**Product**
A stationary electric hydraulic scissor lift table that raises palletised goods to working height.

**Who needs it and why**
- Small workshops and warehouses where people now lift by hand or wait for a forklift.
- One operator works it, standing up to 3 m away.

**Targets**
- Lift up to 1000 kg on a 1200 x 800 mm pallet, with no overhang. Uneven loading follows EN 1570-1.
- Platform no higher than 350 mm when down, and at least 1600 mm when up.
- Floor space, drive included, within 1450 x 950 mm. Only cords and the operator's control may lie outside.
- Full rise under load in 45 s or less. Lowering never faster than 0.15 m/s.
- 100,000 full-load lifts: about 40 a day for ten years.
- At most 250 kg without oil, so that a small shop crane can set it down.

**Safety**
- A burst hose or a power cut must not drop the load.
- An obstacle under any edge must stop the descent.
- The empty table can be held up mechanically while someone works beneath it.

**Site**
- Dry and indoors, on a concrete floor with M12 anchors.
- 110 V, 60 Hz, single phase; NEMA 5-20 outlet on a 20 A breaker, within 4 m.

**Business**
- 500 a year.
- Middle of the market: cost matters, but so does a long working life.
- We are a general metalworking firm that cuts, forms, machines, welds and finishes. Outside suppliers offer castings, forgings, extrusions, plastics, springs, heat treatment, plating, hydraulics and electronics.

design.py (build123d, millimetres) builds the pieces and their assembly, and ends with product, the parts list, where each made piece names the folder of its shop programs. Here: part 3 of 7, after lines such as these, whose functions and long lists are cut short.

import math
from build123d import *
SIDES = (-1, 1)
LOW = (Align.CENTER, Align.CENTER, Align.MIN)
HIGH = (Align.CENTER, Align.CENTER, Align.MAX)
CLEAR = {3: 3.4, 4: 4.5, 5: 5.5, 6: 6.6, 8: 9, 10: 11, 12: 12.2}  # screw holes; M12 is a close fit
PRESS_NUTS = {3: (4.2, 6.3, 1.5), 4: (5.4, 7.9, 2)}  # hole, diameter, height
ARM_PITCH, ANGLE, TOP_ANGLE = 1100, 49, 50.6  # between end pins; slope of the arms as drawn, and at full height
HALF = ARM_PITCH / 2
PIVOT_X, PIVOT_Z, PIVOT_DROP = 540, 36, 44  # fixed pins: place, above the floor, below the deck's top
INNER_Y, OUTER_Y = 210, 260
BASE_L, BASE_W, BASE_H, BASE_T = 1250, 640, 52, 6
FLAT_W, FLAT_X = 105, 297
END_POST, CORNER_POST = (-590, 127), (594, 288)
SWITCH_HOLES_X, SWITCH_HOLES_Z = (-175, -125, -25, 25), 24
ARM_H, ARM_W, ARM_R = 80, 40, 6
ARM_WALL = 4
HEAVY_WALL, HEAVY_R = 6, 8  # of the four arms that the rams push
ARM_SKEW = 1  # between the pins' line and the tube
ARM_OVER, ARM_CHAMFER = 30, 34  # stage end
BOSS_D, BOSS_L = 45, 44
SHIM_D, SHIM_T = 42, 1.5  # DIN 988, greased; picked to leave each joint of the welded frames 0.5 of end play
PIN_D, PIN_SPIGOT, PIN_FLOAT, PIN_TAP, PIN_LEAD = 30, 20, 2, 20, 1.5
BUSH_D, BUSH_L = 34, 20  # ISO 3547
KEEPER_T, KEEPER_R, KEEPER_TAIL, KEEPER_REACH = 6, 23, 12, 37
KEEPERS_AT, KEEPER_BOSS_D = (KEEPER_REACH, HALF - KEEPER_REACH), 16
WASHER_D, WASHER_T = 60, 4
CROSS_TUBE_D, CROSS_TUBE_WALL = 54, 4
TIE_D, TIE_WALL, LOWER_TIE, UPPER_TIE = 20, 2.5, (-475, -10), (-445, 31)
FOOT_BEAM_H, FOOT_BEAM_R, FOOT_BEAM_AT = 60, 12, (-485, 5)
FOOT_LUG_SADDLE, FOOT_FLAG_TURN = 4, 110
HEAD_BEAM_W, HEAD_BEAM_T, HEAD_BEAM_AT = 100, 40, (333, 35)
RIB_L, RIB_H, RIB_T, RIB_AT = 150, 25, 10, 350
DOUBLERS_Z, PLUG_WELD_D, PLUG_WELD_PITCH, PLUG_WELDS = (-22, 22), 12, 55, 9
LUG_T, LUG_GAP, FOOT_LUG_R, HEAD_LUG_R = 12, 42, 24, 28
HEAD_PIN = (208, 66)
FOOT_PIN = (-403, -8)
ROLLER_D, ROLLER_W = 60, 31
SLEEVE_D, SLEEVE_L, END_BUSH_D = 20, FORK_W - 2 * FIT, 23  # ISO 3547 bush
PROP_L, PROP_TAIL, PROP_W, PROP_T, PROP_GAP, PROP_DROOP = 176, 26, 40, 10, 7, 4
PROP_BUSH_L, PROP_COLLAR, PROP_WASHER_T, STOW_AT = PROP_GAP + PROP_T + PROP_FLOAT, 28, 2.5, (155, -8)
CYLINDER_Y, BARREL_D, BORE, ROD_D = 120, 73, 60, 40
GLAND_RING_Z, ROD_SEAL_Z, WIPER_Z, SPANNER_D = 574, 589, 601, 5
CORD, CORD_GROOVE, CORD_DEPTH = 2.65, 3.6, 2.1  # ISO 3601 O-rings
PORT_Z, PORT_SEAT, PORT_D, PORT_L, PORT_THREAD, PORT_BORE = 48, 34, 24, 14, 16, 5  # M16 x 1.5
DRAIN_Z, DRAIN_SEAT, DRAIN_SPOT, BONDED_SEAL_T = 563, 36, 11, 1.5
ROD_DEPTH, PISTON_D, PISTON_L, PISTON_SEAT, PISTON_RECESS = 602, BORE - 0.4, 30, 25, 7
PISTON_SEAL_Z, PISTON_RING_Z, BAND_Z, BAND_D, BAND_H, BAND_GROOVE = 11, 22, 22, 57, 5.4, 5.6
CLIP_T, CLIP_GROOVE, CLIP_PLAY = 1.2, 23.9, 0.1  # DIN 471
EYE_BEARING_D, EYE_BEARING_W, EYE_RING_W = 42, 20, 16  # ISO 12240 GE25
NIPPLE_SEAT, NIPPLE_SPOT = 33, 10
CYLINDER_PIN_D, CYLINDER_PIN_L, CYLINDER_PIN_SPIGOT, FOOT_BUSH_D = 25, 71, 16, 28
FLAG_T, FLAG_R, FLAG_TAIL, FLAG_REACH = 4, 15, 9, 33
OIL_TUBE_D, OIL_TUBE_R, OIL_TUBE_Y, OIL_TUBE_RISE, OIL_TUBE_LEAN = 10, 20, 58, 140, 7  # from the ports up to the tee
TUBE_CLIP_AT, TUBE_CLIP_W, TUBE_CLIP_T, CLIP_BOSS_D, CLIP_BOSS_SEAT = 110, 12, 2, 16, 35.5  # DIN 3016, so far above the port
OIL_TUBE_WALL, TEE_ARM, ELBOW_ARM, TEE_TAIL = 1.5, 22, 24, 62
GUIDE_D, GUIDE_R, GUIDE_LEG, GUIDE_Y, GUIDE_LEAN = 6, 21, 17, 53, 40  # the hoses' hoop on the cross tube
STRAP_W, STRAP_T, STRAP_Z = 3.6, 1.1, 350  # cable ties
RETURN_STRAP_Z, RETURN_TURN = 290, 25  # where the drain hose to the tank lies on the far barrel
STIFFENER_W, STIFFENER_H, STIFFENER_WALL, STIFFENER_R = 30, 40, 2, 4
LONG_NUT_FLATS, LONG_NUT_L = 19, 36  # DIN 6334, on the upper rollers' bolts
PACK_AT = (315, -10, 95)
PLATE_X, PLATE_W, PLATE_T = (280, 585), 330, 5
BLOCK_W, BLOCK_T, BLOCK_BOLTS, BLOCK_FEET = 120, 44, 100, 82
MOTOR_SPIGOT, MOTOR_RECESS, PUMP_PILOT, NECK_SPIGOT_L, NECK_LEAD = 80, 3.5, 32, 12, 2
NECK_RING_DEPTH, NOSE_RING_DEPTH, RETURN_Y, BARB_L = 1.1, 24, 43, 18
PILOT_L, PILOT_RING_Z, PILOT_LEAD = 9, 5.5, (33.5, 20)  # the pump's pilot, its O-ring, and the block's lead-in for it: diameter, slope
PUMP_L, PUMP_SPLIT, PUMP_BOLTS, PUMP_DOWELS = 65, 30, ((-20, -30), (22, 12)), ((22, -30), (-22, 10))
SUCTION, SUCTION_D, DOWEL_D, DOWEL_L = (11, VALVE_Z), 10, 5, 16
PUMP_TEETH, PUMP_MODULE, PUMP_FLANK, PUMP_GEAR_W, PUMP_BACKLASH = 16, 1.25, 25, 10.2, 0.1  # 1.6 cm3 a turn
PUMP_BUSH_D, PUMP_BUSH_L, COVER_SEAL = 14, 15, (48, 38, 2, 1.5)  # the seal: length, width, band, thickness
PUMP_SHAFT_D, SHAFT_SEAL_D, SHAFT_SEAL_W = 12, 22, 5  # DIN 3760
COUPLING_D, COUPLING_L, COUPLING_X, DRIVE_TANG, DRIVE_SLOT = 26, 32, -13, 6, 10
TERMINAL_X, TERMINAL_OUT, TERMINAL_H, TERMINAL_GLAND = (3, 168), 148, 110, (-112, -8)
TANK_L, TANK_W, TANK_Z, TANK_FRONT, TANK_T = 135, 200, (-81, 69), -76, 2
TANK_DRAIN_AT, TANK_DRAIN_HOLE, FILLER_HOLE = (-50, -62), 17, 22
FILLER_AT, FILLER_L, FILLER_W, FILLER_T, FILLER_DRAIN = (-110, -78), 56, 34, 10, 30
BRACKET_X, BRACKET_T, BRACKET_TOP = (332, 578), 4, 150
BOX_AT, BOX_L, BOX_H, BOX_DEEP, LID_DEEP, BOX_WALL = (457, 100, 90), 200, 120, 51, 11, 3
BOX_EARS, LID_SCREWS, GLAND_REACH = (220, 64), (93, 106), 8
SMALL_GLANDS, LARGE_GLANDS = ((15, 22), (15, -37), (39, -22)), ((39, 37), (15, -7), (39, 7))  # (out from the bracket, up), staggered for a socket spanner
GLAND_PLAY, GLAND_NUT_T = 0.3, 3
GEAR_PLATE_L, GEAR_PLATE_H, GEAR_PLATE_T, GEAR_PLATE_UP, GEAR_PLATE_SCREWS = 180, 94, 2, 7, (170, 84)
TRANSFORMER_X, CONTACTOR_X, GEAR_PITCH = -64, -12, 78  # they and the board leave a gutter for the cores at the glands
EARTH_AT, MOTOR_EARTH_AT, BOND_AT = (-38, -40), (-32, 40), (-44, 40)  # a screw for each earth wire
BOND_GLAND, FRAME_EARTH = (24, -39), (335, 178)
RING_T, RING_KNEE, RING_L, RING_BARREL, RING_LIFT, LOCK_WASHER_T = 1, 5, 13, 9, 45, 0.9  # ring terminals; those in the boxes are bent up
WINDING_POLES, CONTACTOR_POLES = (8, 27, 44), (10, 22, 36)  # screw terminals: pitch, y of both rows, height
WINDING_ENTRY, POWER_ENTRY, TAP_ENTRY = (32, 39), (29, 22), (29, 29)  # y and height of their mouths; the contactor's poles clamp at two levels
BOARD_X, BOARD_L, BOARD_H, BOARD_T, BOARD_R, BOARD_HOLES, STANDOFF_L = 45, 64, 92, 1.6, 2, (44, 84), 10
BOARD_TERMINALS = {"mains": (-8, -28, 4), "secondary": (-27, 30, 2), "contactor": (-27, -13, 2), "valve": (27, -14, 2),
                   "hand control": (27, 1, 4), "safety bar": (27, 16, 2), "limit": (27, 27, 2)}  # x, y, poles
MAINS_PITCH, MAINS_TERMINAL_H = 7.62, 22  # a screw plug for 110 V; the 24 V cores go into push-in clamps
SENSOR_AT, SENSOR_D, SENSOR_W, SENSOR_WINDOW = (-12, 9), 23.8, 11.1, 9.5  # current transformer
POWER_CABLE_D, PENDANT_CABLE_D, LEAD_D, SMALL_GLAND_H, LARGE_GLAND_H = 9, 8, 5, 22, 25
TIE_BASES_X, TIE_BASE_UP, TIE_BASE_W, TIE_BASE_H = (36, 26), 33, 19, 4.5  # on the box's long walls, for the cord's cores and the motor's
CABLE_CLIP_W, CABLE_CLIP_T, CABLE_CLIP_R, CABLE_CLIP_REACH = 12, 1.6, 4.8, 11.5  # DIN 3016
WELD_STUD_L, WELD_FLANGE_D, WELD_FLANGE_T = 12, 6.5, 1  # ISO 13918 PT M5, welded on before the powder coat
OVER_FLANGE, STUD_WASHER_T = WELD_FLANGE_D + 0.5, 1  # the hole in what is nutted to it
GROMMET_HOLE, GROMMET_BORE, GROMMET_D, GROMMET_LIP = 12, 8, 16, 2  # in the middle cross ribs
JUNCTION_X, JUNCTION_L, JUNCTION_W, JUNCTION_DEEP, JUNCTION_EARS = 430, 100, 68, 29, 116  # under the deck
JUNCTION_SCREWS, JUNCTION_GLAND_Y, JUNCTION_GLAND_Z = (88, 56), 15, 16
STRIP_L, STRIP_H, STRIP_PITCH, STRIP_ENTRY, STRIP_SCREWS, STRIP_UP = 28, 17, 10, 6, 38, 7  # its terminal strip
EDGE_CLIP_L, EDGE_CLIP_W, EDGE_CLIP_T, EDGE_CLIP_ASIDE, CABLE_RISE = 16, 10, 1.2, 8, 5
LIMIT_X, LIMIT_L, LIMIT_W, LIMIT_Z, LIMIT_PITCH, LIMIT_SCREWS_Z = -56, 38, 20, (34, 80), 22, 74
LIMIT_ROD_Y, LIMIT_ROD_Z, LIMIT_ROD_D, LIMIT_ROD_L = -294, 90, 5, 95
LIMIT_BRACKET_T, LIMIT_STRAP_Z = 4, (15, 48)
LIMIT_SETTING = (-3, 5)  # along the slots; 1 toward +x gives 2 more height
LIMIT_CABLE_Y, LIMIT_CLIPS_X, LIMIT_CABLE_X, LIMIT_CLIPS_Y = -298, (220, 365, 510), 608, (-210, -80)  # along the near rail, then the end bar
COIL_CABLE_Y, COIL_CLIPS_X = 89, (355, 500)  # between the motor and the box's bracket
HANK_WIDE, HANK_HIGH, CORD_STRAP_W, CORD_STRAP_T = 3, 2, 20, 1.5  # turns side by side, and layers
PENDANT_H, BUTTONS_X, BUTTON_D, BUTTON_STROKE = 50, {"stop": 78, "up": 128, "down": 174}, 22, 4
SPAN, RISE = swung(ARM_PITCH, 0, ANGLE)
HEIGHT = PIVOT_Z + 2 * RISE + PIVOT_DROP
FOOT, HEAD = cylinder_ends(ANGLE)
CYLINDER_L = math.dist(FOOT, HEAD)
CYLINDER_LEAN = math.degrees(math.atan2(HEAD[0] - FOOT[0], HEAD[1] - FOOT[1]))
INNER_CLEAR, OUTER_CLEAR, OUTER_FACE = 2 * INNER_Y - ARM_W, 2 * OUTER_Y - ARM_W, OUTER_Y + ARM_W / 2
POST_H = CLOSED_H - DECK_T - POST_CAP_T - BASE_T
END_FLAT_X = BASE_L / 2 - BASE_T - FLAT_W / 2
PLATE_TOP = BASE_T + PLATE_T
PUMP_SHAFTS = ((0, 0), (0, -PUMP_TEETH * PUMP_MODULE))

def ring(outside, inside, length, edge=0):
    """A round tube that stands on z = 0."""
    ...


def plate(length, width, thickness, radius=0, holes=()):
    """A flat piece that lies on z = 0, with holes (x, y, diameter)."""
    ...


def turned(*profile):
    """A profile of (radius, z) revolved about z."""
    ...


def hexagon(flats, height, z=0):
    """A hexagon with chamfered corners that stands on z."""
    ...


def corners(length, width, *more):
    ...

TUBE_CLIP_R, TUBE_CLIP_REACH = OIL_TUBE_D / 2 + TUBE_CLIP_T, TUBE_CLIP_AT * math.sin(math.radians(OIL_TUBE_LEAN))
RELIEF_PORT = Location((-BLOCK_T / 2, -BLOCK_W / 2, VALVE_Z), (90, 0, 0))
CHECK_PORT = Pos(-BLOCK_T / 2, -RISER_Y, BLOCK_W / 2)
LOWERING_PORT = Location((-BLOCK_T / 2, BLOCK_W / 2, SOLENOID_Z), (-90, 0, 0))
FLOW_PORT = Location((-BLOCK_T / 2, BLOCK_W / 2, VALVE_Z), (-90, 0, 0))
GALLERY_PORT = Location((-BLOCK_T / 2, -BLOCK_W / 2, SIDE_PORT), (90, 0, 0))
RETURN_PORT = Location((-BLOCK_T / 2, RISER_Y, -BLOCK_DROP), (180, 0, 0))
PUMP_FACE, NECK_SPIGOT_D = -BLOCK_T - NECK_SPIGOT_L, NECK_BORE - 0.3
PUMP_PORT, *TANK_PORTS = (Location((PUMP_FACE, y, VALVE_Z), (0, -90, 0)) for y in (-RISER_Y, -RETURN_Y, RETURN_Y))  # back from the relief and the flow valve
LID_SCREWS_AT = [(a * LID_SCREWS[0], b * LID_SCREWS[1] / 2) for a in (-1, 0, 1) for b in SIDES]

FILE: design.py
GEAR_SCREWS_AT = [(x, s * GEAR_PITCH / 2) for x in (TRANSFORMER_X, CONTACTOR_X) for s in SIDES]
STANDOFFS_AT = [(BOARD_X + x, y) for x, y in corners(*BOARD_HOLES)]
PRESS_NUTS_AT = [(x, y, d) for d, spots in ((4, (*GEAR_SCREWS_AT, EARTH_AT, MOTOR_EARTH_AT, BOND_AT)), (3, STANDOFFS_AT)) for x, y in spots]


def make_control_box():
    """Flanged enclosure; its back lies on z = 0, and +y points down."""
    with BuildPart() as box:
        add(plate(BOX_EARS[0] + 12, BOX_EARS[1] + 20, BOX_WALL, 4, corners(*BOX_EARS, CLEAR[4])))
        add(plate(BOX_L, BOX_H, BOX_DEEP, 5))
        with Locations((0, 0, BOX_WALL)):
            add(plate(BOX_L - 2 * BOX_WALL, BOX_H - 2 * BOX_WALL, BOX_DEEP, 2), mode=Mode.SUBTRACT)
        for spots, top, deep in ((LID_SCREWS_AT, BOX_DEEP, 10), (corners(*GEAR_PLATE_SCREWS), GEAR_PLATE_UP, 5)):
            with Locations(*[(x, y, top) for x, y in spots]):
                Cylinder(4.5, top, align=HIGH)
                Hole(4 / 2, deep)  # M4 inserts
        for spots, d in ((SMALL_GLANDS, 12), (LARGE_GLANDS, 16)):
            with Locations(Plane.YZ.offset(BOX_L / 2)), Locations(*[(-up, out) for out, up in spots]):
                Hole((d + GLAND_PLAY) / 2, BOX_WALL)
        with Locations(Plane.YZ.offset(-BOX_L / 2)), Locations((-BOND_GLAND[1], BOND_GLAND[0])):
            Hole((12 + GLAND_PLAY) / 2, BOX_WALL)
    return box.part


def enclosure_lid(length, width, screws):
    with BuildPart() as lid:
        add(plate(length, width, LID_DEEP, 5))
        fillet(lid.edges().group_by(Axis.Z)[-1], 2)
        add(plate(length - 2 * BOX_WALL, width - 2 * BOX_WALL, LID_DEEP - BOX_WALL, 2), mode=Mode.SUBTRACT)
        with Locations(*[(x, y, LID_DEEP) for x, y in screws]):
            Cylinder(4.8, LID_DEEP, align=HIGH)
            CounterBoreHole(CLEAR[4] / 2, 4.2, BOX_WALL)
    return lid.part


def make_control_box_lid():
    return enclosure_lid(BOX_L, BOX_H, LID_SCREWS_AT)


JUNCTION_GLANDS = ((-1, -JUNCTION_GLAND_Y), (1, JUNCTION_GLAND_Y), (1, -JUNCTION_GLAND_Y))  # end and y: both bar switches' leads, then the bar cable


def make_junction_box():
    """Flanged enclosure; its back lies on z = 0."""
    with BuildPart() as box:
        add(plate(JUNCTION_EARS + 14, 40, BOX_WALL, 4, [(s * JUNCTION_EARS / 2, 0, OVER_FLANGE) for s in SIDES]))
        add(plate(JUNCTION_L, JUNCTION_W, JUNCTION_DEEP, 5))
        with Locations((0, 0, BOX_WALL)):
            add(plate(JUNCTION_L - 2 * BOX_WALL, JUNCTION_W - 2 * BOX_WALL, JUNCTION_DEEP, 2), mode=Mode.SUBTRACT)
        with Locations((0, 0, JUNCTION_DEEP)), GridLocations(*JUNCTION_SCREWS, 2, 2):
            Cylinder(4.5, JUNCTION_DEEP, align=HIGH)
            Hole(4 / 2, 10)  # M4 inserts
        with Locations((0, 0, STRIP_UP)), GridLocations(0, STRIP_SCREWS, 1, 2):
            Cylinder(3.5, STRIP_UP, align=HIGH)
            Hole(3 / 2, 5)  # M3 inserts
        with Locations(*[Location((end * JUNCTION_L / 2, y, JUNCTION_GLAND_Z), (0, 90 * end, 0)) for end, y in JUNCTION_GLANDS]):
            Hole((12 + GLAND_PLAY) / 2, BOX_WALL)
    return box.part


def make_junction_box_lid():
    return enclosure_lid(JUNCTION_L, JUNCTION_W, corners(*JUNCTION_SCREWS))


def make_terminal_strip():
    """Three poles along y, each with two spring clamps toward +x and two toward -x."""
    with BuildPart() as strip:
        add(plate(10, STRIP_SCREWS + 8, 2, 2, [(0, s * STRIP_SCREWS / 2, CLEAR[3]) for s in SIDES]))
        Box(STRIP_L, 3 * STRIP_PITCH, STRIP_H, align=LOW)
        with Locations(*[Location((s * STRIP_L / 2, 0, STRIP_ENTRY), (0, 90 * s, 0)) for s in SIDES]), GridLocations(0, STRIP_PITCH / 2, 1, 6):
            Hole(1.5, 9)
        with Locations((0, 0, STRIP_H)), GridLocations(STRIP_L / 2, STRIP_PITCH / 2, 2, 6):
            Box(3, 3.5, 5, align=HIGH, mode=Mode.SUBTRACT)  # for the screwdriver that opens a clamp
    return strip.part


def make_gear_plate():
    holes = corners(*GEAR_PLATE_SCREWS, CLEAR[4]) + [(x, y, PRESS_NUTS[d][0]) for x, y, d in PRESS_NUTS_AT]
    return plate(GEAR_PLATE_L, GEAR_PLATE_H, GEAR_PLATE_T, 3, holes)


def gear_foot():
    return plate(22, GEAR_PITCH + 10, 2, 2, [(0, s * GEAR_PITCH / 2, CLEAR[4]) for s in SIDES])


def pole(row, k, side):
    """The top of a screw terminal, k pitches from the middle of the row on that side."""
    pitch, y, height = row
    return k * pitch, side * y, height


def entry(row, level, k, side):
    """That terminal's mouth; its z points out, the way the wire leaves."""
    return Location((k * row[0], side * level[0], level[1]), (-90 * side, 0, 0))


def terminal_well(width, length):
    """The room round a terminal's screw, whose head ends on z = 0."""
    with BuildPart() as well:
        Box(width, length, 2.4, align=HIGH)
        with Locations((0, 0, -2.4)):
            add(pan_screw(3, 1), mode=Mode.SUBTRACT)
    return well.part


def make_transformer():
    """0 and 110 V at -y; 0, 18 and 24 V at +y."""
    pitch, y, height = WINDING_POLES
    terminals = [(k, -1) for k in SIDES] + [(k, 1) for k in (-1, 0, 1)]
    with BuildPart() as transformer:
        add(gear_foot())
        add(plate(34, 42, 44, 6))  # winding
        with Locations((0, 0, height - 8)):
            Box(55, 66, 30, align=HIGH)  # core
            with GridLocations(0, 2 * y, 1, 2):
                Box(3.5 * pitch, 2 * (WINDING_ENTRY[0] - y), 8, align=LOW)
        with Locations(*[pole(WINDING_POLES, k, s) for k, s in terminals]):
            add(terminal_well(pitch - 1, 8), mode=Mode.SUBTRACT)
        with Locations(*[entry(WINDING_POLES, WINDING_ENTRY, k, s) for k, s in terminals]):
            Hole(1.5, 8)
    return transformer.part


NEUTRAL_POLE, LIVE_POLE, COIL_POLES = -1.5, -0.5, (0.5, 1.5)


def make_contactor():
    """The supply and the coil are wired at -y, the motor at +y."""
    pitch, _, height = CONTACTOR_POLES
    power, coil = [(k, s) for k in (NEUTRAL_POLE, LIVE_POLE) for s in SIDES], [(k, -1) for k in COIL_POLES]
    with BuildPart() as contactor:
        add(gear_foot())
        Box(45, 2 * POWER_ENTRY[0], height, align=LOW)
        Box(45, 28, 48, align=LOW)
        with Locations(*[pole(CONTACTOR_POLES, k, s) for k, s in power + coil]):
            add(terminal_well(pitch - 1.5, 11), mode=Mode.SUBTRACT)
        for level, terminals, d in ((POWER_ENTRY, power, 5), (TAP_ENTRY, power + coil, 4)):
            with Locations(*[entry(CONTACTOR_POLES, level, k, s) for k, s in terminals]):
                Hole(d / 2, 10)
    return contactor.part


def make_control_board():
    return plate(BOARD_L, BOARD_H, BOARD_T, BOARD_R, corners(*BOARD_HOLES, 3.2))


def make_current_transformer():
    """Potted ring core; it stands on z = 0, and its window lies along x."""
    with BuildPart() as sensor:
        with BuildSketch(Plane.YZ) as face:
            Rectangle(SENSOR_D, SENSOR_D, align=(Align.CENTER, Align.MIN))
            fillet(face.vertices().group_by(Axis.Y)[-1], 10)
            with Locations((0, SENSOR_D / 2)):
                Circle(SENSOR_WINDOW / 2, mode=Mode.SUBTRACT)
        extrude(amount=SENSOR_W / 2, both=True)
    return sensor.part


def make_mains_terminal():
    """Header with its screw plug; it stands on z = 0, and the cores go in from above."""
    poles = BOARD_TERMINALS["mains"][2]
    with BuildPart() as block:
        Box(poles * MAINS_PITCH, 8.6, 12, align=LOW)
        with Locations((0, -5.8, MAINS_TERMINAL_H)):  # the plug passes between the fuse and the valve's relay
            Box(poles * MAINS_PITCH - 2, 15, MAINS_TERMINAL_H - 12, align=(Align.CENTER, Align.MIN, Align.MAX))
        with Locations((0, 0, MAINS_TERMINAL_H)), GridLocations(MAINS_PITCH, 0, poles, 1):
            Hole(1.5, 8)
    return block.part


def make_cable_clip():
    """Rubber-lined P-clip. Its tabs lie on z = 0, round the stud; the cable runs along x."""
    with BuildPart() as clip:
        with BuildSketch():
            Circle(CABLE_CLIP_W / 2)
            Rectangle(CABLE_CLIP_W, CABLE_CLIP_REACH, align=(Align.CENTER, Align.MIN))
            Circle(OVER_FLANGE / 2, mode=Mode.SUBTRACT)
        extrude(amount=CABLE_CLIP_T)
        with Locations(Plane.YZ), Locations((CABLE_CLIP_REACH, CABLE_CLIP_R)):
            Cylinder(CABLE_CLIP_R, CABLE_CLIP_W)
            Hole(LEAD_D / 2)
    return clip.part


def make_weld_stud():
    r, flange = 5 / 2, WELD_FLANGE_D / 2
    return turned((0, 0), (flange, 0), (flange, WELD_FLANGE_T), (r, WELD_FLANGE_T), (r, WELD_STUD_L - 0.5), (r - 0.5, WELD_STUD_L), (0, WELD_STUD_L))


def make_grommet():
    """The wall lies in its groove, from z = 0 down."""
    with BuildPart() as grommet:
        with Locations((0, 0, -STIFFENER_WALL - GROMMET_LIP)):
            add(ring(GROMMET_D, GROMMET_BORE, STIFFENER_WALL + 2 * GROMMET_LIP))
        fillet(grommet.edges().filter_by(GeomType.CIRCLE), 1)
        with Locations((0, 0, -STIFFENER_WALL)):
            add(ring(GROMMET_D, GROMMET_HOLE, STIFFENER_WALL), mode=Mode.SUBTRACT)
    return grommet.part


def make_tie_base():
    """Its adhesive foot lies on z = 0; the wires run along x."""
    with BuildPart() as base:
        add(plate(TIE_BASE_W, TIE_BASE_W, 1.5, 2))
        add(plate(10, 8, TIE_BASE_H, 1))
        with Locations((0, 0, 1.5)):
            Box(STRAP_W + 0.6, 8, 1.7, align=LOW, mode=Mode.SUBTRACT)
    return base.part


def make_edge_clip():
    """Pushed onto the end of an arm's wall, whose inner face is z = 0. It holds the cable, which runs along x, off the cut edge."""
    with BuildPart() as clip:
        with BuildSketch(Plane.XZ), Locations((-EDGE_CLIP_L, -ARM_WALL / 2)):
            Rectangle(EDGE_CLIP_L + EDGE_CLIP_T, ARM_WALL + 2 * EDGE_CLIP_T, align=(Align.MIN, Align.CENTER))
            Rectangle(EDGE_CLIP_L, ARM_WALL, align=(Align.MIN, Align.CENTER), mode=Mode.SUBTRACT)
        extrude(amount=EDGE_CLIP_W / 2, both=True)
        with BuildSketch(Plane.YZ), Locations((0, CABLE_RISE)):
            RectangleRounded(8, 2 * CABLE_RISE - EDGE_CLIP_T, 2)
            Circle(LEAD_D / 2, mode=Mode.SUBTRACT)
        extrude(amount=-STRAP_W)
    return clip.part


def ring_mouth(lift):
    """Where the wire leaves a ring terminal's barrel, along its z."""
    return Pos(RING_KNEE, 0, RING_T) * Rot(0, -lift, 0) * Location((RING_L, 0, 2), (0, 90, 0))


def ring_terminal(d, barrel, lift=0):
    """For a screw of that size; its barrel points to +x, and is bent up so far."""
    with BuildPart() as lug:
        Cylinder(d, RING_T, align=LOW)
        Box(RING_KNEE + RING_T, 4, RING_T, align=(Align.MIN, Align.CENTER, Align.MIN))
        with Locations(Location((RING_KNEE, 0, RING_T), (0, -lift, 0))):
            Box(RING_L - RING_BARREL + 1, 4, RING_T, align=(Align.MIN, Align.CENTER, Align.MAX))
        with Locations(ring_mouth(lift)):
            Cylinder(barrel / 2, RING_BARREL, align=HIGH)
        Hole((d + 0.3) / 2)
    return lug.part


def make_board_standoff():
    with BuildPart() as standoff:
        add(hexagon(5.5, STANDOFF_L))
        Cylinder(3 / 2, 5, align=HIGH)
        with Locations((0, 0, STANDOFF_L)):
            Hole(3 / 2, 6)
    return standoff.part


def cable_gland(d, flats, height, cable):
    with BuildPart() as gland:
        r = flats * 0.56
        add(turned((0, -GLAND_REACH), (d / 2, -GLAND_REACH), (d / 2, 0), (0.4 * flats, 3.5), (0.4 * flats, 5.5), (r, 5.5), (r, height - 6), (0.4 * flats, height), (0, height)))
        add(hexagon(flats, 3.5))
        Hole(cable / 2)
    return gland.part


def gland_nut(d, flats):
    with BuildPart() as nut:
        add(hexagon(flats, GLAND_NUT_T))
        Hole(d / 2)
    return nut.part


def make_limit_strap():
    """Lies against the near rail's lip; its slots set the top height. The origin lies on the floor under the switch."""
    slots = [(x - LIMIT_X - sum(LIMIT_SETTING) / 2, SWITCH_HOLES_Z) for x in SWITCH_HOLES_X[1:3]]
    (first, _), (last, _), travel = *slots, LIMIT_SETTING[1] - LIMIT_SETTING[0]
    with BuildPart() as strap:
        with BuildSketch(Plane.XZ):
            with Locations(((first + last) / 2, sum(LIMIT_STRAP_Z) / 2)):
                RectangleRounded(last - first + travel + 20, LIMIT_STRAP_Z[1] - LIMIT_STRAP_Z[0], 3)
            with Locations(*slots):
                SlotCenterToCenter(travel, CLEAR[6], mode=Mode.SUBTRACT)
        extrude(amount=LIMIT_BRACKET_T)
    return strap.part


def make_limit_bracket():
    """Welded on the strap, above the heads of its bolts. The origin lies on the floor under the switch."""
    with BuildPart() as bracket:
        with BuildSketch(Plane.XZ):
            with Locations((0, sum(LIMIT_Z) / 2)):
                Rectangle(LIMIT_L, LIMIT_Z[1] - LIMIT_Z[0])
            with Locations((0, LIMIT_SCREWS_Z)), GridLocations(LIMIT_PITCH, 0, 2, 1):
                Circle(CLEAR[5] / 2, mode=Mode.SUBTRACT)
        extrude(amount=LIMIT_BRACKET_T)
    return bracket.part


LIMIT_Y = BASE_T + 2 * LIMIT_BRACKET_T - BASE_W / 2
LIMIT_OUTLET = Location((0, LIMIT_W / 2, LIMIT_Z[0] - 4), (180, 0, 0))


def make_limit_switch():
    """The origin lies on the floor under its back face."""
    with BuildPart() as case:
        with Locations((0, LIMIT_W / 2, LIMIT_Z[0])):
            add(plate(LIMIT_L, LIMIT_W, LIMIT_Z[1] - LIMIT_Z[0], 2))
        with Locations((0, LIMIT_ROD_Y - LIMIT_Y, LIMIT_ROD_Z)):
            add(turned((0, 0), (6.5, 0), (6.5, -2), (9.5, -3), (9.5, -7), (6.5, -8), (6.5, LIMIT_Z[1] - LIMIT_ROD_Z), (0, LIMIT_Z[1] - LIMIT_ROD_Z)))  # boot
            Sphere(5.1, mode=Mode.SUBTRACT)
        with Locations(LIMIT_OUTLET):
            Cylinder(5, 4, align=HIGH)  # cable outlet
        with Locations(Plane.XZ), Locations((0, LIMIT_SCREWS_Z)), GridLocations(LIMIT_PITCH, 0, 2, 1):
            Hole(5 / 2, 9)  # M5
    return case.part


def make_limit_switch_rod():
    with BuildPart() as rod:
        Sphere(5)
        Cylinder(LIMIT_ROD_D / 2, LIMIT_ROD_L, align=LOW)
    return rod.part


def make_hand_control():
    """Lies on its back; the cable comes in at x = 0."""
    with BuildPart() as case:
        with Locations((125, 0, 0)):
            add(plate(170, 66, PENDANT_H, 12))
        fillet(case.edges().group_by(Axis.Z)[-1], 6)
        with Locations(Location((0, 0, PENDANT_H / 2), (0, 90, 0))):
            Cone(7, 13, 40, align=LOW)
        with Locations(*[(x, 0, PENDANT_H + 6) for x in BUTTONS_X.values()]):
            Cylinder(14.5, 6, align=HIGH)
            Hole(BUTTON_D / 2 + 0.1, 12 + BUTTON_STROKE)
    return case.part


def make_push_button():
    r = BUTTON_D / 2
    return turned((0, -6), (r, -6), (r, 9), (r - 1, 10), (0, 10))


def make_stop_button():
    r = BUTTON_D / 2
    return turned((0, -6), (r, -6), (r, 16), (20, 16), (20, 23), (14, 27), (0, 28))


def make_cord_strap():
    """Round a hank of cord, which runs along x; it lies on z = 0."""
    wide, high = HANK_WIDE * POWER_CABLE_D, HANK_HIGH * POWER_CABLE_D
    with BuildPart() as strap:
        with BuildSketch(Plane.YZ), Locations((0, CORD_STRAP_T + high / 2)):
            RectangleRounded(wide + 2 * CORD_STRAP_T, high + 2 * CORD_STRAP_T, POWER_CABLE_D / 2 + CORD_STRAP_T)
            RectangleRounded(wide, high, POWER_CABLE_D / 2, mode=Mode.SUBTRACT)
        extrude(amount=CORD_STRAP_W / 2, both=True)
    return strap.part


def make_mains_plug():
    """NEMA 5-20; the cable comes in at x = 0."""
    with BuildPart() as plug:
        with Locations(Plane.YZ):
            add(turned((0, 0), (7, 0), (9, 22), (18, 34), (18, 60), (0, 60)))
            with Locations((6.35, 3, 60)):
                Box(1.5, 6.35, 17, align=LOW)
            with Locations((-8, 3, 60)):
                Box(6.35, 1.5, 17, align=LOW)
            with Locations((0, -9, 60)):
                Cylinder(2.4, 21, align=LOW)
    return plug.part


# ---------------------------------------------------------------- standard parts

FLATS = {4: 7, 5: 8, 6: 10, 8: 13, 10: 16, 12: 18}


def shank(d, length):
    return turned((0, -length), (d / 2 - 0.5, -length), (d / 2, 0.5 - length), (d / 2, 0), (0, 0))


def hex_bolt(d, length):
    """ISO 4017"""
    with BuildPart() as bolt:
        add(shank(d, length))
        add(hexagon(FLATS[d], {4: 2.8, 5: 3.5, 6: 4, 8: 5.3, 10: 6.4, 12: 7.5}[d]))
    return bolt.part


def hex_nut(d, height, collar=0):
    """ISO 4032; with a collar, ISO 7040"""
    with BuildPart() as nut:
        add(hexagon(FLATS[d], height))
        if collar:
            Cylinder(FLATS[d] * 0.45, height + collar, align=LOW)
        Hole(d / 2)
    return nut.part


def make_long_nut():
    with BuildPart() as nut:
        add(hexagon(LONG_NUT_FLATS, LONG_NUT_L))
        Hole(12 / 2)
    return nut.part


def press_nut(d):
    """Self-clinching; its shank goes down into the sheet."""
    hole, outside, height = PRESS_NUTS[d]
    return turned((d / 2, -0.9), (hole / 2, -0.9), (hole / 2, 0), (outside / 2, 0), (outside / 2, height), (d / 2, height))


def socket_screw(d, length, head, key):
    """ISO 4762 or ISO 7380, by the head's profile"""
    with BuildPart() as screw:
        top = head[-1][1]
        add(shank(d, length))
        add(turned((0, 0), *head, (0, top)))
        with BuildSketch(Plane.XY.offset(top)):
            RegularPolygon(key / 2, 6, major_radius=False)
        extrude(amount=-0.55 * top, mode=Mode.SUBTRACT)
    return screw.part


def set_screw(d, length):
    """ISO 4026, and the plug DIN 906"""
    with BuildPart() as screw:
        add(shank(d, length))
        with BuildSketch():
            RegularPolygon(d / 4, 6, major_radius=False)
        extrude(amount=-d / 2, mode=Mode.SUBTRACT)
    return screw.part


def pan_screw(d, length):
    """ISO 7045"""
    r, h = {3: (2.8, 2.4), 4: (4, 3.1), 5: (4.75, 3.7)}[d]
    with BuildPart() as screw:
        add(shank(d, length))
        add(turned((0, 0), (r, 0), (r, 0.45 * h), (0.6 * r, h), (0, h)))
        with Locations(Pos(0, 0, h), Location((0, 0, h), 90)):
            Box(d, d / 5, h, mode=Mode.SUBTRACT)
    return screw.part


def o_ring(bore, cord=CORD):
    with BuildPart() as seal:
        Torus((bore + cord) / 2, cord / 2)
    return seal.part


# ---------------------------------------------------------------- where each copy sits, in the order of assembly

PLUS_X, MINUS_X, PLUS_Y, MINUS_Y, UP, DOWN = (1, 0, 0), (-1, 0, 0), (0, 1, 0), (0, -1, 0), (0, 0, 1), (0, 0, -1)
AT, BODIES, JOINS, ORDER = {}, {"base": []}, [], []


def point(frame, x=0, y=0, z=0):
    return [round(v, 3) for v in (frame * Pos(x, y, z)).position]


def heading(frame, way):
    return [round(v, 6) for v in (frame * Pos(*way)).position - frame.position]


def across(frame, x, y, z, side):
    """A place on the frame whose z points along y, to that side."""
    return frame * Pos(x, y, z) * Rot(-90 * side, 0, 0)


def lengthwise(frame, x, y, z, end=1):
    """A place on the frame whose z points along x, to that end, and whose y points up."""
    return frame * Location(Plane((x, y, z), x_dir=(0, end, 0), z_dir=(end, 0, 0)))


def put(steps, name, body, spot, way=UP, travel=40, to=(), by="weld", then=()):
    """Adds a copy that comes from that way of its own, and joins it to others. With no way it is sprung into its groove.
    then: further moves outward, in the product's axes."""
    AT.setdefault(name, []).append(spot)
    copy = f"{name}-{len(AT[name])}"
    BODIES.setdefault(body, []).append(copy)
    JOINS.extend([copy, other, by] for other in to)
    how = {"from": heading(spot, way), "travel": travel} if way else {"in_place": "opened"}
    if then:
        how = {"path": [[v * travel for v in how["from"]], *map(list, then)]}
    steps.append({"put": [copy], **(how if steps else {})})
    return copy


def put_unit(steps, spot, *parts):
    """The fixed and the moving part of a bought unit, each (name, body), go in together."""
    unit = [put(steps, name, body, spot) for name, body in parts]
    steps[-len(unit):] = [{**steps[-len(unit)], "put": unit}]


def put_group(steps, name, group, way, travel):
    steps += [{"group": name, "steps": group}, {"put": ["@" + name], "from": list(way), "travel": travel}]


def every(name):
    return [f"{name}-{k + 1}" for k in range(len(AT[name]))]


LOWER_CROSSING, UPPER_CROSSING = (Pos(PIVOT_X - SPAN / 2, 0, PIVOT_Z + k * RISE) for k in (0.5, 1.5))
LOWER_INNER, LOWER_OUTER = LOWER_CROSSING * Rot(0, ANGLE, 0), LOWER_CROSSING * Rot(0, -ANGLE, 0)
UPPER_INNER, UPPER_OUTER = UPPER_CROSSING * Rot(0, ANGLE, 0), UPPER_CROSSING * Rot(0, -ANGLE, 0)
FOOT_FIRST = {"lower inner": LOWER_INNER * Rot(0, 0, 180), "lower outer": LOWER_OUTER, "upper inner": UPPER_INNER * Rot(180, 0, 0), "upper outer": UPPER_OUTER * Rot(0, 180, 0)}
BARRELS = Pos(FOOT[0], 0, FOOT[1]) * Rot(0, CYLINDER_LEAN, 0)
FLOOR, DECK, PACK = Pos(0, 0, 0), Pos(0, 0, HEIGHT), Pos(*PACK_AT)
BOX = across(FLOOR, *BOX_AT, 1)
NAMED = {-1: "near", 1: "far"}


def bush_and_sleeve(steps, host, body, arm_body, centre):
    """An arm end turns on a sleeve that its bolt clamps between the tube's walls."""
    put(steps, "Arm end bush", body, centre * Pos(0, 0, -BUSH_L / 2), to=[host], by="press")
    put(steps, "Pivot sleeve", arm_body, centre * Pos(0, 0, -SLEEVE_L / 2))


def arm_end_bolt(steps, body, centre, name="Arm end bolt", under_head=0, then=(), nut=True):
    """Gives the nut's place."""
    put(steps, name, body, centre * Pos(0, 0, ARM_W / 2 + under_head), travel=72 + round(under_head), then=then)
    inside = centre * Pos(0, 0, -ARM_W / 2) * Rot(180, 0, 0)
    put(steps, "Spring washer", body, inside, travel=22, then=then)
    seat = inside * Pos(0, 0, 2.5)
    if nut:
        put(steps, "Arm end nut", body, seat, travel=20, then=then)
    return seat


def roller(steps, body, arm_body, centre, way):
    group = []
    bush_and_sleeve(group, put(group, "Roller", body, centre * Pos(0, 0, -ROLLER_W / 2)), body, arm_body, centre)
    put_group(steps, body, group, way, 80)


def welded_frame(body, name, y, boss):
    """Two arms with their bosses, which stand proud toward the other frame."""
    steps, arms, bosses = [], [], []
    for s in SIDES:
        arms.append(put(steps, name, body, FOOT_FIRST[body] * Pos(0, s * y, 0) * Rot(0, ARM_SKEW, 0)))
        for z in DOUBLERS_Z * (body == "upper inner"):
            put(steps, "Arm doubler", body, AT[name][-1] * Pos(0, HEAVY_WALL - ARM_W / 2, z), PLUS_X, HALF + ARM_OVER, arms[-1:])
        proud = s if y == INNER_Y else -s
        for along in (0, HALF):
            spot = across(FOOT_FIRST[body], along, s * y - proud * ARM_W / 2, 0, proud)
            bosses.append((put(steps, boss, body, spot, travel=50, to=arms[-1:]), spot))
        for along in KEEPERS_AT * (y == OUTER_Y):
            put(steps, "Keeper boss", body, across(FOOT_FIRST[body], along, s * OUTER_FACE, 0, s), travel=50, to=arms[-1:])
    return steps, arms, bosses


def press_bushes(steps, name, body, bosses):
    for boss, spot in bosses:
        for z in (1, BOSS_L - 1 - BUSH_L):
            put(steps, name, body, spot * Pos(0, 0, z), travel=50, to=[boss], by="press")


def main_pin(steps, name, body, frame, along, side, tail):
    """Goes in from that side; its keeper's tail points along the frame or back."""
    spot, group = across(frame, along, side * OUTER_FACE, 0, side) * Rot(0, 0, 90 - 90 * tail), []
    length = (2 * OUTER_FACE if name == "Long pin" else OUTER_FACE - INNER_CLEAR / 2) + PIN_FLOAT
    for s in SIDES if name == "Long pin" else [side]:
        put(steps, "Shim ring", body, across(frame, along, s * (OUTER_FACE - BOSS_L), 0, -s), PLUS_Y, 100)
    copy = put(group, name, body, spot)
    put(group, "Pin keeper", body, spot, to=[copy])
    if name == "Short pin":
        put(group, "Pin nipple", body, spot * Pos(0, 0, KEEPER_T))
    put_group(steps, "keeper and " + copy, group, (0, side, 0), length + 10)
    put(steps, "Keeper bolt", body, spot * Pos(KEEPER_REACH, 0, KEEPER_T))
    end = spot * Pos(0, 0, -length) * Rot(180, 0, 0)
    put(steps, "Shim ring", body, end * Pos(0, 0, -SHIM_T))
    put(steps, "Pin end plate", body, end)
    put(steps, "Pin end bolt", body, end * Pos(0, 0, WASHER_T))


def cylinder_pin(steps, body, frame, at, side, turn=0):
    """Goes in from between the cylinders; its keeper's tail is turned so far up from the pins' line."""
    spot, group = across(frame, at[0], side * (CYLINDER_Y - LUG_GAP / 2 - LUG_T), at[1], -side) * Rot(0, 0, side * turn), []
    copy = put(group, "Cylinder pin", body, spot)
    put(group, "Cylinder pin keeper", body, spot, to=[copy])
    put_group(steps, "keeper and " + copy, group, (0, -side, 0), CYLINDER_PIN_L + 5)
    put(steps, "Cylinder pin bolt", body, spot * Pos(FLAG_REACH, 0, FLAG_T))


def edge_clip(steps, body, arm_copy, y, end):
    """In a far arm's mouth, on the wall that lies further from the pin: at the stage end (1) or at the foot end (-1)."""
    tube = Pos(0, y, 0) * FOOT_FIRST[body] * Rot(0, ARM_SKEW + 90 - 90 * end, 0)
    put(steps, "Edge clip", body, tube * Pos(HALF + ARM_OVER - ARM_CHAMFER + ARM_WALL, 0, ARM_WALL - ARM_H / 2), PLUS_X, to=[arm_copy], by="clamp")


def ring_point(steps, spot, lug, screw="Earth screw", washer=LOCK_WASHER_T):
    """One ring terminal under its own screw."""
    copy = put(steps, lug, "base", spot, travel=60)
    if washer:
        put(steps, "Lock washer", "base", spot * Pos(0, 0, RING_T), travel=60)
    return copy, put(steps, screw, "base", spot * Pos(0, 0, RING_T + washer), travel=60)


def weld_studs(steps, body, host, seats):
    for seat in seats:
        put(steps, "Weld stud", body, seat, travel=60, to=[host])

def stud_nut(steps, body, spot):
    put(steps, "Stud washer", body, spot, travel=60)
    put(steps, "Stud nut", body, spot * Pos(0, 0, STUD_WASHER_T), travel=60)


def clip_seat(under_cable):
    """The stud's place, for a cable that runs along x over that place."""
    return under_cable * Pos(0, -CABLE_CLIP_REACH)


def cable_clips(steps, body, seats):
    """Each is bent round its cable, dropped over its stud and nutted."""
    for seat in seats:
        put(steps, "Cable clip", body, seat, travel=60)
        stud_nut(steps, body, seat * Pos(0, 0, CABLE_CLIP_T))
    return every("Cable clip")[-len(seats):]


def bulkhead_gland(steps, name, body, spot, then):
    """Through an enclosure's wall, with its lock nut inside."""
    gland = put(steps, name, body, spot)
    put(steps, name + " nut", body, spot * Pos(0, 0, -BOX_WALL) * Rot(0, 180, 90), travel=7, then=then)
    return gland


LUGS_Y = [s * CYLINDER_Y + k * (LUG_GAP + LUG_T) / 2 for s in SIDES for k in SIDES]

# Base
rails, blocks = [], []
for s in SIDES:  # each block is welded to its loose rail and reamed from the open side; a bar through both keeps them in line while the frame is welded
    group = []
    rails.append(put(group, NAMED[s].title() + " side rail", "base", Pos(0, s * BASE_W / 2, 0)))
    blocks.append(put(group, "Base hinge block", "base", Pos(PIVOT_X, s * INNER_Y, PIVOT_Z), travel=60, to=rails[-1:]))
    put_group(ORDER, NAMED[s] + " rail with its block", group, UP, 40)
flats = [put(ORDER, name, "base", Pos(e * END_FLAT_X, 0, 0), (e, 0, 0), FLAT_W + 10, rails) for name, e in (("End flat", -1), ("Pack end flat", 1))]
put(ORDER, "Cross flat", "base", Pos(FLAT_X, 0, 0), travel=60, to=rails)
put(ORDER, "Earth boss", "base", Pos(*FRAME_EARTH, BASE_T), travel=60, to=every("Cross flat"))
for e, flat in zip(SIDES, flats):
    put(ORDER, "End bar", "base", Pos(e * (BASE_L - BASE_T) / 2, 0, 0), (e, 0, 0), to=[*rails, flat])
for s, rail in zip(SIDES, rails):
    for name, (x, y), under in (("End post", END_POST, flats[0]), ("Corner post", CORNER_POST, rail)):
        spot = Pos(x, s * y, BASE_T) * Rot(0, 0, 90 - 90 * s)
        put(ORDER, "Post cap", "base", spot * Pos(0, 0, POST_H), to=[put(ORDER, name, "base", spot, travel=60, to=[under])])
for s, block in zip(SIDES, blocks):
    bush_and_sleeve(ORDER, block, "base", "lower inner", across(FLOOR, PIVOT_X, s * INNER_Y, PIVOT_Z, -s))
LIMIT_SEATS = [clip_seat(Location((x, LIMIT_CABLE_Y, BASE_T), 180)) for x in LIMIT_CLIPS_X] + [clip_seat(Location((LIMIT_CABLE_X, y, BASE_T), -90)) for y in LIMIT_CLIPS_Y]
weld_studs(ORDER, "base", rails[0], LIMIT_SEATS[:-1])
weld_studs(ORDER, "base", flats[1], LIMIT_SEATS[-1:])

# Lower stage
stack, arms, bosses = welded_frame("lower inner", "Inner arm", INNER_Y, "Bush boss")
put(stack, "Cross tube", "lower inner", across(LOWER_INNER, 0, INNER_CLEAR / 2, 0, -1), PLUS_Y, 80, arms)
put(stack, "Hose guide", "lower inner", LOWER_INNER * Rot(0, -GUIDE_LEAN, 0) * Pos(0, GUIDE_Y, CROSS_TUBE_D / 2), to=every("Cross tube"))
put(stack, "Lower tie", "lower inner", across(LOWER_INNER, LOWER_TIE[0], INNER_CLEAR / 2, LOWER_TIE[1], -1), PLUS_Y, 80, arms)
press_bushes(stack, "Main bush", "lower inner", bosses)
for e in SIDES:
    edge_clip(stack, "lower inner", arms[0], INNER_Y - e * EDGE_CLIP_ASIDE, e)

group, arms, _ = welded_frame("lower outer", "Lower outer arm", OUTER_Y, "Pin boss")
anchorage = []  # the lugs are welded to the beam and reamed in line before it goes between the arms
beam = put(anchorage, "Foot beam", "lower outer", across(LOWER_OUTER, FOOT_BEAM_AT[0], OUTER_CLEAR / 2, FOOT_BEAM_AT[1], -1), to=arms)
for y in LUGS_Y:
    put(anchorage, "Foot lug", "lower outer", LOWER_OUTER * Pos(FOOT_PIN[0], y, FOOT_PIN[1]), PLUS_X, to=[beam])
put_group(group, "foot beam with its lugs", anchorage, heading(LOWER_OUTER, UP), 100)
for s in SIDES:
    centre, body = across(LOWER_OUTER, -HALF, s * OUTER_Y, 0, s), NAMED[s] + " prop"
    roller(group, NAMED[s] + " lower roller", "lower outer", centre, heading(LOWER_OUTER, MINUS_X))
    put(group, "Prop bush", "lower outer", centre * Pos(0, 0, ARM_W / 2))
    spot = LOWER_OUTER * Pos(-HALF, s * (OUTER_FACE + PROP_GAP + PROP_T / 2), 0) * Rot(0, PROP_DROOP, 0)
    put(group, "Prop", body, spot, (0, s, 0))
    put(group, "Prop washer", "lower outer", centre * Pos(0, 0, ARM_W / 2 + PROP_BUSH_L))
    arm_end_bolt(group, "lower outer", centre, "Prop bolt", PROP_BUSH_L + PROP_WASHER_T)
    put(group, "Stow bolt", NAMED[s] + " stow bolt", across(spot, STOW_AT[0], s * PROP_T / 2, STOW_AT[1], s))
put_group(stack, "lower outer frame", group, heading(LOWER_OUTER, MINUS_X), 700)
main_pin(stack, "Long pin", "lower outer", LOWER_OUTER, 0, -1, 1)

# Cylinders
for s in SIDES:
    foot, case, body, group, ram, gland, piston = BARRELS * Pos(0, s * CYLINDER_Y, 0), NAMED[s] + " barrel", NAMED[s] + " rod", [], [], [], []
    inward, eye = foot * Rot(0, 0, 90 + 90 * s), foot * Pos(0, 0, CYLINDER_L)
    tail = eye * Pos(0, 0, -ROD_DEPTH)
    barrel = put(group, "Barrel", case, inward)
    put(group, "Port boss", case, across(inward, 0, PORT_SEAT, PORT_Z, 1), to=[barrel])
    put(group, "Clip boss", case, across(inward, 0, CLIP_BOSS_SEAT, PORT_Z + TUBE_CLIP_AT, 1), to=[barrel])
    base = put(group, "Cylinder base", case, foot, DOWN, to=[barrel])  # after honing; its seam lies 20 below the piston seal's track
    for k in SIDES:
        put(group, "Cylinder foot bush", case, across(foot, 0, 0, 0, k), to=[base], by="press")
    rod = put(ram, "Piston rod", body, eye)
    lug = put(ram, "Rod eye", body, eye, to=[rod])
    put(ram, "Eye bearing", body, across(eye, 0, 0, 0, 1), to=[lug], by="press")
    for k in SIDES:
        put(ram, "Eye circlip", body, across(eye, 0, k * EYE_RING_W / 2, 0, k))
    put(ram, "Grease nipple", body, lengthwise(eye, NIPPLE_SEAT, 0, 0))
    put(gland, "Cylinder gland", case, foot)
    for name, z in (("Rod seal", ROD_SEAL_Z + 1), ("Wiper", WIPER_Z), ("Gland O-ring", GLAND_RING_Z)):  # "press": sprung tight into their grooves
        put(gland, name, case, foot * Pos(0, 0, z), None, to=every("Cylinder gland")[-1:], by="press")
    put_group(ram, NAMED[s] + " gland", gland, heading(foot, DOWN), 120)
    put(piston, "Piston", body, tail)
    for name, z in (("Piston seal", PISTON_SEAL_Z + 1), ("Wear band", BAND_Z), ("Piston O-ring", PISTON_RING_Z)):  # "press" as in the gland
        put(piston, name, body, tail * Pos(0, 0, z), None, to=[] if name == "Wear band" else every("Piston")[-1:], by="press")
    put_group(ram, NAMED[s] + " piston", piston, heading(foot, DOWN), 50)
    put(ram, "Piston circlip", body, tail * Pos(0, 0, PISTON_RECESS - CLIP_T), DOWN)
    put_group(group, NAMED[s] + " ram", ram, heading(foot, UP), 120)
    port = across(inward, 0, PORT_SEAT + PORT_L, PORT_Z, 1) * Rot(0, 0, 180 - s * OIL_TUBE_LEAN)
    put(group, "Bonded seal", case, port)
    put(group, "Burst valve", case, port * Pos(0, 0, BONDED_SEAL_T))
    put(group, "Drain elbow" if s < 0 else "Double drain elbow", case, across(inward, 0, DRAIN_SEAT, DRAIN_Z, 1))
    put(group, "Barrel tie", case, inward * Location((0, 0, STRAP_Z), 90), None, to=[barrel], by="tie")
    if s > 0:
        put(group, "Barrel tie", case, inward * Location((0, 0, RETURN_STRAP_Z), 90 - RETURN_TURN), None, to=[barrel], by="tie")
    put_group(stack, NAMED[s] + " cylinder", group, heading(foot, UP), 900)
    cylinder_pin(stack, "lower outer", LOWER_OUTER, FOOT_PIN, s, FOOT_FLAG_TURN)

# Both barrels swing together, and both oil tubes are clamped in the tee, which is listed with the near barrel only
group, TUBES = [], BARRELS * Pos(0, 0, PORT_Z) * Rot(0, OIL_TUBE_LEAN, 0)
TEE = TUBES * Pos(0, 0, OIL_TUBE_RISE)
TUBE_CLIPS = [across(BARRELS * Pos(0, 0, PORT_Z + TUBE_CLIP_AT) * Rot(0, OIL_TUBE_LEAN, 0), 0, s * (OIL_TUBE_Y + TUBE_CLIP_R), 0, -s) for s in SIDES]
put(group, "Tee", "near barrel", TEE)
for s, clip_at in zip(SIDES, TUBE_CLIPS):
    steps, case = [], NAMED[s] + " barrel"
    tube = put(steps, "Oil tube", case, TUBES * Rot(0, 0, 90 + 90 * s))
    put(steps, "Tube clip", case, clip_at, (0, -s, 0), TUBE_CLIP_AT, [tube], "clamp")
    for body, spot in ((case, TUBES * Pos(0, s * OIL_TUBE_Y, ELBOW_ARM)), ("near barrel", across(TEE, 0, s * TEE_ARM, 0, s))):
        put(steps, "Union nut", body, spot, DOWN, 20)
        put(steps, "Cutting ring", case, spot, DOWN, 20, [tube], "crimp")
    put_group(group, NAMED[s] + " oil tube", steps, (0, s, 0), 20)
put_group(stack, "oil tubes", group, heading(TUBES, UP), 30)
for s, spot in zip(SIDES, TUBE_CLIPS):
    put(stack, "Clip bolt", NAMED[s] + " barrel", spot * Pos(0, 0, TUBE_CLIP_T), travel=20, then=[[200 * v for v in heading(BARRELS, MINUS_X)]])

# Upper stage
group, arms, bosses = welded_frame("upper inner", "Upper inner arm", INNER_Y, "Bush boss")
beam = put(group, "Head beam", "upper inner", UPPER_INNER * Pos(HEAD_BEAM_AT[0], 0, HEAD_BEAM_AT[1] - HEAD_BEAM_T / 2), to=arms)
for s, copy in zip(SIDES, arms[::-1]):
    put(group, "Arm rib", "upper inner", UPPER_INNER * Rot(0, -ARM_SKEW, 0) * Pos(RIB_AT, s * (INNER_CLEAR + RIB_T) / 2, ARM_H / 2), to=[copy, beam])
    put(group, "Beam haunch", "upper inner", AT["Head beam"][0] * Location((0, s * INNER_CLEAR / 2), 90 + 90 * s), DOWN, to=[copy, beam])
for y in LUGS_Y:
    put(group, "Head lug", "upper inner", UPPER_INNER * Pos(HEAD_PIN[0], y, HEAD_PIN[1]), to=[beam])
press_bushes(group, "Greased bush", "upper inner", bosses)
LONG_NUTS = []
for s in SIDES:
    centre = across(UPPER_INNER, -HALF, s * INNER_Y, 0, s)
    roller(group, NAMED[s] + " upper roller", "upper inner", centre, heading(UPPER_INNER, MINUS_X))
    LONG_NUTS.append(arm_end_bolt(group, "upper inner", centre, nut=False))
for s, k in corners(2, 2):
    put(stack, "Eye spacer", "upper inner", across(UPPER_INNER, HEAD_PIN[0], s * CYLINDER_Y + k * (EYE_BEARING_W / 2 + 0.15), HEAD_PIN[1], k))
put_group(stack, "upper inner frame", group, PLUS_X, 800)
for s in SIDES:
    main_pin(stack, "Short pin", "lower outer", LOWER_OUTER, HALF, s, -1)
    cylinder_pin(stack, "upper inner", UPPER_INNER, HEAD_PIN, s)
group, arms, _ = welded_frame("upper outer", "Outer arm", OUTER_Y, "Pin boss")
put(group, "Upper tie", "upper outer", across(UPPER_OUTER, UPPER_TIE[0], OUTER_CLEAR / 2, UPPER_TIE[1], -1), PLUS_Y, to=arms)
for e in (1, -1):
    edge_clip(group, "upper outer", arms[1], OUTER_Y + e * EDGE_CLIP_ASIDE, e)
put_group(stack, "upper outer frame", group, MINUS_X, 900)
main_pin(stack, "Long pin", "upper outer", UPPER_OUTER, -HALF, -1, 1)
for s in SIDES:
    main_pin(stack, "Short pin", "upper outer", UPPER_OUTER, 0, s, -1)
put_group(ORDER, "scissors", stack, UP, 320)
for s in SIDES:  # both from the near side, so that no nut stands before the control box's lid
    arm_end_bolt(ORDER, "lower inner", across(LOWER_INNER, HALF, s * INNER_Y, 0, -1), then=[(0, 0, 320)])

# Power pack
pack, unit, motor, pump, tank, box = [], [], [], [], [], []
foot = put(pack, "Pack plate", "base", Pos(sum(PLATE_X) / 2, 0, BASE_T))
put(pack, "Box bracket", "base", across(FLOOR, sum(BRACKET_X) / 2, BOX_AT[1], (BRACKET_TOP + PLATE_TOP) / 2, -1), PLUS_Y, to=[foot])
COIL_SEATS = [clip_seat(Pos(x, COIL_CABLE_Y, PLATE_TOP)) for x in COIL_CLIPS_X]
weld_studs(pack, "base", foot, COIL_SEATS)
put(unit, "Valve block", "base", PACK)
for port in (GALLERY_PORT, RETURN_PORT):
    put(unit, "Block plug", "base", PACK * port)
POPPETS = {"relief": RELIEF_PORT, "check": CHECK_PORT, "lowering": LOWERING_PORT}
for name, port in {**POPPETS, "flow": FLOW_PORT}.items():
    group, moving = [], [(name.title() + " poppet", name + " poppet")] if name in POPPETS else []
    put_unit(group, PACK * port, (name.title() + " valve", "base"), *moving)
    put(group, "Cartridge O-ring", "base", PACK * port * Pos(0, 0, -NECK_RING_DEPTH), None)
    put(group, "Nose O-ring", "base", PACK * port * Pos(0, 0, -NOSE_RING_DEPTH), None)
    put_group(unit, name + " valve", group, heading(port, UP), 60)
put(unit, "Valve coil", "base", PACK * LOWERING_PORT, travel=70)
for port in TANK_PORTS:
    put(unit, "Return barb", "base", PACK * port)
PUMP = lengthwise(PACK, PUMP_FACE, 0, 0)
IDLER, cover = PUMP * Pos(*PUMP_SHAFTS[1]), []  # the pump is bought whole, with the bushes, dowels and seals that go in here one by one
for steps, name, z, way in ((pump, "Pump housing", PUMP_GEAR_W + 0.5, DOWN), (cover, "Pump cover", -PUMP_BUSH_L - 0.5, UP)):
    host = put(steps, name, "base", PUMP)
    for x, y in PUMP_SHAFTS:
        put(steps, "Pump bush", "base", PUMP * Pos(x, y, z - PUMP_SPLIT), way, to=[host], by="press")
for x, y in PUMP_DOWELS:
    put(cover, "Pump dowel", "base", PUMP * Pos(x, y, -PUMP_SPLIT - DOWEL_L / 2), to=[host], by="press")
put(cover, "Pump cover seal", "base", PUMP)
put(pump, "Pump shaft", "rotor", PUMP, DOWN, 70)
put(pump, "Pump idler", "idler", IDLER, DOWN)
put_group(pump, "pump cover", cover, MINUS_X, 40)
put(pump, "Shaft seal", "base", PUMP * Pos(0, 0, PILOT_L - SHAFT_SEAL_W), to=every("Pump housing"), by="press")
put(pump, "Pilot O-ring", "base", PUMP * Pos(0, 0, PILOT_RING_Z), None)
put(pump, "Port O-ring", "base", PACK * PUMP_PORT * Pos(0, 0, 0.7), None)
put_group(unit, "pump", pump, MINUS_X, 40)
for x, y in PUMP_BOLTS:
    put(unit, "Pump screw", "base", PUMP * Pos(x, y, -PUMP_L) * Rot(180, 0, 0), travel=90)
put(unit, "Suction strainer", "base", PUMP * Pos(*SUCTION, -PUMP_L), DOWN)
put(unit, "Coupling", "rotor", lengthwise(PACK, COUPLING_X, 0, 0), travel=50)
put(motor, "Motor housing", "base", PACK)  # bought whole, with its shaft, cowl and terminal box
put(motor, "Motor shaft", "rotor", PACK, PLUS_X, 200)
put(motor, "Motor cowl", "base", PACK, PLUS_X, 70)
put(motor, "Motor terminal box", "base", PACK, MINUS_Y)
MOTOR_BOX_GLAND = put(motor, "Large gland", "base", lengthwise(PACK, TERMINAL_X[1], *TERMINAL_GLAND))
put_group(unit, "motor", motor, PLUS_X, 40)
put(unit, "Tank O-ring", "base", PUMP * Pos(0, 0, NECK_SPIGOT_L / 2), None)
front = put(tank, "Tank front", "base", PACK * Pos(TANK_FRONT, 0, 0))
neck = put(tank, "Tank neck", "base", lengthwise(PACK, -BLOCK_T, 0, 0, -1), DOWN, to=[front])
put(tank, "Tank flange", "base", lengthwise(PACK, -BLOCK_T, 0, 0, -1), DOWN, to=[neck])
back = put(tank, "Tank back", "base", PACK * Pos(TANK_FRONT, 0, 0), MINUS_X, 140, [front])
FILLER = PACK * Pos(*FILLER_AT, TANK_Z[1] + FILLER_T) * Rot(0, 0, 90)
put(tank, "Filler pad", "base", FILLER * Pos((FILLER_L - FILLER_W) / 2, 0, -FILLER_T), to=[back])
TANK_DRAIN = lengthwise(PACK, TANK_FRONT - TANK_L, *TANK_DRAIN_AT, -1)
put(tank, "Port boss", "base", TANK_DRAIN, to=[back])
put(tank, "Bonded seal", "base", TANK_DRAIN * Pos(0, 0, PORT_L))
